We sell to builders of welders, induction heaters and chargers, who wind their own transformers of about 10 kW.
They need a large ferrite transformer core, supplied bare: two legs and a closed magnetic loop, with coils, bobbins and band added by the builder.

1. Volume: 10,000 complete cores a year.
2. Coils: it must accept two ready-wound coils on separate bobbins, side by side at 90 mm centres. Each bobbin has a bore of 32 x 42 mm, with the 32 mm across the pair, and is 95 mm long over its flanges. The windings fill up to 50 mm of the width between the legs. Every core delivered must fit, not just the average one.
3. Drive: a 28-turn primary on a 540 V square wave at 20 kHz. Flux density, averaged over the section, may nowhere exceed two-thirds of the saturation value at 100 °C.
4. Inductance: at least 5,000 nH per turn squared, closed without spacers.
5. Some customers build chokes, so the same core must accept flat spacers that set an air gap.
6. Heat: core loss of no more than 40 W at the drive in item 3, and a core no hotter than 100 °C in still air at 40 °C. For harder duty it needs a flat side to lie on a cold plate.
7. Closing: an 18 mm wide non-magnetic steel band runs round the outside and pulls along the legs, with up to 500 N in total. With the band off, the core must open by hand for service.
8. Limits: 200 mm long along the legs, and 2.8 kg.
9. Cost: a mid-priced industrial part that is compared with its rivals on price, but has to perform.
10. Maker: a technical ceramics and magnetics firm with powder preparation, pressing, extrusion, kilns, cutting, grinding, lapping, coating, bonding and electrical test. It has outside suppliers for tooling, machined metal, mouldings and packaging.

## Design

**1. What the winding asks of the iron path**

A square wave needs a peak flux of V / (4 f N) = 540 / (4 × 20,000 × 28) = 0.241 mWb. A power ferrite saturates at about 0.39 T at 100 °C, so the limit is 0.26 T. The smallest section anywhere is therefore 0.241 mWb / 0.26 T = 927 mm².

The other loads are the 500 N closing force and the core's own heat. The bobbins fix the leg centres at 90 mm and set an upper limit on the leg section.

**2. Where to split the loop**

The loop must open so that wound coils can slide on. I compare three splits, all with a 60 x 110 mm window.

- *Four straight bars.* These are easy to press, but make four joints. With 10 µm of air in each and permeability at the bottom of its spread, inductance falls to about 5,000 nH, which leaves no margin. Nothing keeps the bars square either.
- *One deep U and a closing bar.* This has two joints, but needs two dies. The U has free legs 110 mm long, which can bend in the kiln, and half as much again of pressed area (9,840 against 6,540 mm²).
- *Two like U halves.* These have two joints, one die and legs only 55 mm long. Any half can be paired with any other.

I choose the two U halves. The joints sit halfway along the coils. A choke builder puts equal spacers in both.

**3. Manganese-zinc ferrite, uncoated**

With 10 µm of air in each joint, 5,000 nH needs a permeability of about 1,600. Nickel-zinc power grades generally fall short of that. A low-loss manganese-zinc grade has about 2,300. High-permeability grades would raise the inductance further, but they lose more and saturate earlier.

The ferrite conducts slightly. The bobbins insulate the windings from it, so a coating would add cost and take up bobbin clearance.

**4. A leg that enters every bobbin**

Fired sizes stray by about 1%, and I check the fit at 2%. The worst pair is a large half meeting a small one inside the same bobbin.

- With 30 mm legs at 90 mm centres, the outer wall of the large half is at 60 × 1.02 = 61.2 mm from the midline. The inner wall of the small half is at 30 × 0.98 = 29.4 mm. Together they span 31.8 mm, which enters the 32 mm bore once the bobbin moves out by 0.2 to 0.4 mm, as separate bobbins can.
- With 31 mm legs the same sum gives 32.8 mm, which jams.

So the leg is 30 mm wide. Its thickness is ground to 40 mm, which leaves 2 mm in the 42 mm bore for a small step between the halves. The section is 1,200 mm² and the flux density 0.241 / 1,200 = 0.20 T.

**5. A back slightly narrower than the leg**

The back is 27 mm wide: 1,080 mm² and 0.22 T.

- A 24 mm back would run at 0.25 T, with almost nothing left below the limit and more loss.
- A 30 mm back would add about 140 g a pair, and the flux limit doesn't need it.

**6. Window length against mass**

The coils need 95 mm. Each half has a window 55 mm deep, so the closed window is 110 mm long. The spare length takes leads and end insulation.

Using the full 200 mm allowed would lengthen the window by 36 mm. That adds 36 × 60 × 40 mm³ × 4.8 g/cm³ = 415 g and brings the pair to 2.9 kg, over the limit. At 82 mm a half, the pair is 164 mm long and weighs about 2.5 kg.

**7. Corners**

The two window corners have a 2 mm flat fill. A sharp inner corner would concentrate stress in a brittle body, and would be a weak point in the punches as well. The two outer corners of the back have a 1.5 mm chamfer, because the band turns there and would chip a square edge.

All other edges are square. The leg ends keep their full area at the joint, and the bobbin keeps the wire off the long edges.

**8. Pressed lying flat**

At 20,000 halves a year a die pays. Cutting the halves from fired blocks would waste the window, a third of each block.

Pressed standing on its back, a half would be 82 mm high at the legs and 27 mm between them, which is hard to press to an even density. Lying flat it is 40 mm high everywhere. One outline runs through the thickness, so two flat punches are enough.

**9. The joint is ground before the back**

A little air at the joint costs a lot: 5 µm more in each joint lowers inductance by nearly 5%. Both leg ends are therefore ground in one pass, so that they share a plane.

A blank is 83 mm long and strays by 0.8 mm, while each end has only 0.5 mm of stock. If the joint were located from the back, short blanks would keep unground leg ends. I locate the cut on the fired leg ends themselves, and they always lose their full stock. The spread goes to the overall length, about 81.5 to 82.8 mm, where it does no harm.

**Making a half**

1. Prepare one spray-dried manganese-zinc ferrite powder with binder.
2. Press it flat, in a die made oversize for shrinkage.
3. Burn out the binder and sinter under controlled oxygen, with the half lying on a broad face.
4. Wet-grind both broad faces to 40 mm with a diamond wheel. They become the clamping faces, and later the cold-plate faces.
5. Grind both leg ends in one pass.
6. Turn the clamp over and grind the back parallel to the joint. Short blanks are only skimmed.
7. Wash, inspect for cracks, gauge the leg walls to the 2% limits, pair, measure inductance and pack in foam.

There are no bought parts in the core.

**Putting it together**

1. Stand one half on its back, legs up, so that the coils have room, and wipe all four leg ends.
2. Slide a coil over each leg.
3. Add equal spacers at both joints if a choke is wanted.
4. Push the second half in along the legs until the faces meet. Bring the broad faces flush and centre the legs on each other.
5. Fit and tighten the band, and earth the core once.

**Check against the brief**

- *Volume, 10,000 a year:* met in principle, with one die for 20,000 halves.
- *Bobbins:* met by calculation, for fired sizes within 2%. The worst mixed pair spans 31.8 mm in the 32 mm bore. Halves outside the gauge are rejected.
- *Window:* met. It is at least 58.8 mm wide for 50 mm of winding. The shortest is about 108 mm long, or 104 mm between the corner fills, for 95 mm of coil.
- *Flux density:* met, with 0.22 T in the backs against 0.26 T.
- *Inductance:* met by calculation. µ₀ × 2,300 × 1,150 mm² / (430 mm + 2,300 × 0.02 mm) gives about 7,000 nH. With permeability 25% low it is about 5,400 nH, but 20 µm of air in each joint would use up that margin. Grinding trials must settle the joint's flatness limit. Each pair is measured.
- *Spacers:* met. With 0.5 mm in each joint the core gives about 1,200 nH per turn squared.
- *Loss, 40 W:* estimated at 30 W, to be tested.
- *Temperature, 100 °C:* not shown, and to be tested. The bare pair has about 625 cm² of surface, and 30 W / (12 W/m²K × 0.0625 m²) is a 40 K rise, so 80 °C. Coils cover the legs and add their own heat, so the real figure will be higher. The 360 cm² left bare would alone give 110 °C. The heat path through the coils must be worked out before release; if it falls short, the core needs a lower-loss grade or wider backs.
- *Cold plate:* met at the two backs, whose broad faces are ground. The coils stand proud of the legs, so the plate must be recessed for them.
- *Closing force:* met by calculation. The band bears mainly on the outer corners. Even with all 500 N at the middle of the back and support only at the outer edges, the stress is (500 × 120 / 4) / (40 × 27² / 6) = 3.1 MPa. The ferrite withstands around 20 MPa in tension.
- *Opening by hand:* met. The halves are loose once the band is off.
- *Length and mass:* met, at up to about 166 mm and about 2.5 kg.
- *Cost:* not costed. A price per pair must be worked out and compared with rivals'.

Three weak spots stay open. The square edges chip if knocked; a light chamfer on the long ones isn't in the model yet. Nothing aligns the halves, so the builder must line them up; whether buyers need a jig is still to be asked. Dirt on a joint face lowers the inductance directly, so the pack needs a cleaning note.

design.py (build123d, millimetres) builds the pieces and their assembly, and ends with product, the parts list, where each made piece names the folder of its shop programs. Its other words: bodies: what moves as one, the first standing still; joints: a tree, each at 0 in the pose drawn; loose: taken away before the rest moves; stops: copies that meet at the end of a range; order: each copy with the way it comes from, and how far; show: about six seconds of the product at work; yearly: how many are made in a year; spec: the ratings, loads, sizes and flows of such a product; tools: tool points with their payload.

FILE: design.py
"""U-U power transformer core: two like halves of MnZn ferrite, sold bare as a pair.

Closed, the pair has a 60 x 110 window and a magnetic path of 430 mm at about 1150 mm2."""
from build123d import *


WIDTH = 120          # over both legs
LENGTH = 82          # of one half, from its leg ends to the outside of its back
THICKNESS = 40
LEG = 30             # U120 legs: 30 x 40 at 90 centres, for bobbins of 32 x 42 bore
BACK = 27
OUTER_CORNER = 1.5   # chamfer on the two corners of the back
INNER_CORNER = 2     # flat fill in the two corners of the window

WINDOW_WIDTH = WIDTH - 2 * LEG
WINDOW_DEPTH = LENGTH - BACK

GAP = 6
DRAW_OFF = 60        # how far the second half is drawn back to be taken away


def make_core_half():
    """Lies on its broad face, back toward +x. The leg ends, the magnetic joint, are ground in the plane x = 0."""
    with BuildPart() as half:
        with BuildSketch() as outline:
            Rectangle(LENGTH, WIDTH, align=(Align.MIN, Align.CENTER))
            Rectangle(WINDOW_DEPTH, WINDOW_WIDTH, align=(Align.MIN, Align.CENTER), mode=Mode.SUBTRACT)
            chamfer(outline.vertices().group_by(Axis.X)[1], INNER_CORNER)
            chamfer(outline.vertices().group_by(Axis.X)[-1], OUTER_CORNER)
        # One outline through the thickness, with square edges; the builder's bobbin keeps the wire off them.
        extrude(amount=THICKNESS)
    return half.part


if __name__ == "__main__":
    core_half = make_core_half()
    assembly = Compound(children=[
        Location((-GAP / 2, 0, 0), (0, 0, 180)) * core_half,  # Core half-1
        Location((GAP / 2, 0, 0)) * core_half,  # Core half-2
    ])

product = {
    "name": "U-U ferrite transformer core, size 120",
    "yearly": 10000,
    "pieces": {"Core half": {"folder": "core_half", "material": "ceramic ferrite MnZn", "finish": "#333431 ferrite"}},
    "bodies": {"first half": ["Core half-1"], "second half": ["Core half-2"]},
    "joints": [{"name": "opening", "type": "slide", "on": "first half", "moves": "second half", "loose": True,
                "at": [GAP / 2, 0, THICKNESS / 2], "axis": [1, 0, 0], "range": [-GAP, DRAW_OFF]}],
    "stops": [{"joint": "opening", "at": -GAP, "between": ["Core half-2", "Core half-1"]}],
    "order": [{"put": ["Core half-1"]},
              {"put": ["Core half-2"], "from": [1, 0, 0], "travel": DRAW_OFF}],
    "show": [{"move": {"opening": DRAW_OFF}, "seconds": 2},
             {"move": {"opening": -GAP}, "seconds": 3},
             {"move": {"opening": -GAP}, "seconds": 1}],
    "spec": {
        "size": [2 * LENGTH + GAP, WIDTH, THICKNESS],
        "grams": 2500,
        # The leg ends mate with the other half: a makers' size, with no standard gauge.
        "mates": [["Core half-1", "U core 120"], ["Core half-2", "U core 120"]],
        # For the bare pair; in a built transformer the band is unscrewed first
        "swap": {"pull": [1, 0, 0], "grip": "Core half-2", "live": False, "tools": False},
        # A bare core has no volts or amps of its own. These are a square wave on a builder's primary
        # of 28 turns (0.20 T in the legs, 0.22 T in the backs), and the loss is the core's alone
        "volts": 540, "amps": 20, "hz": 20000, "watts_lost": 30, "cooling": "AN", "ip": 0,
    },
}
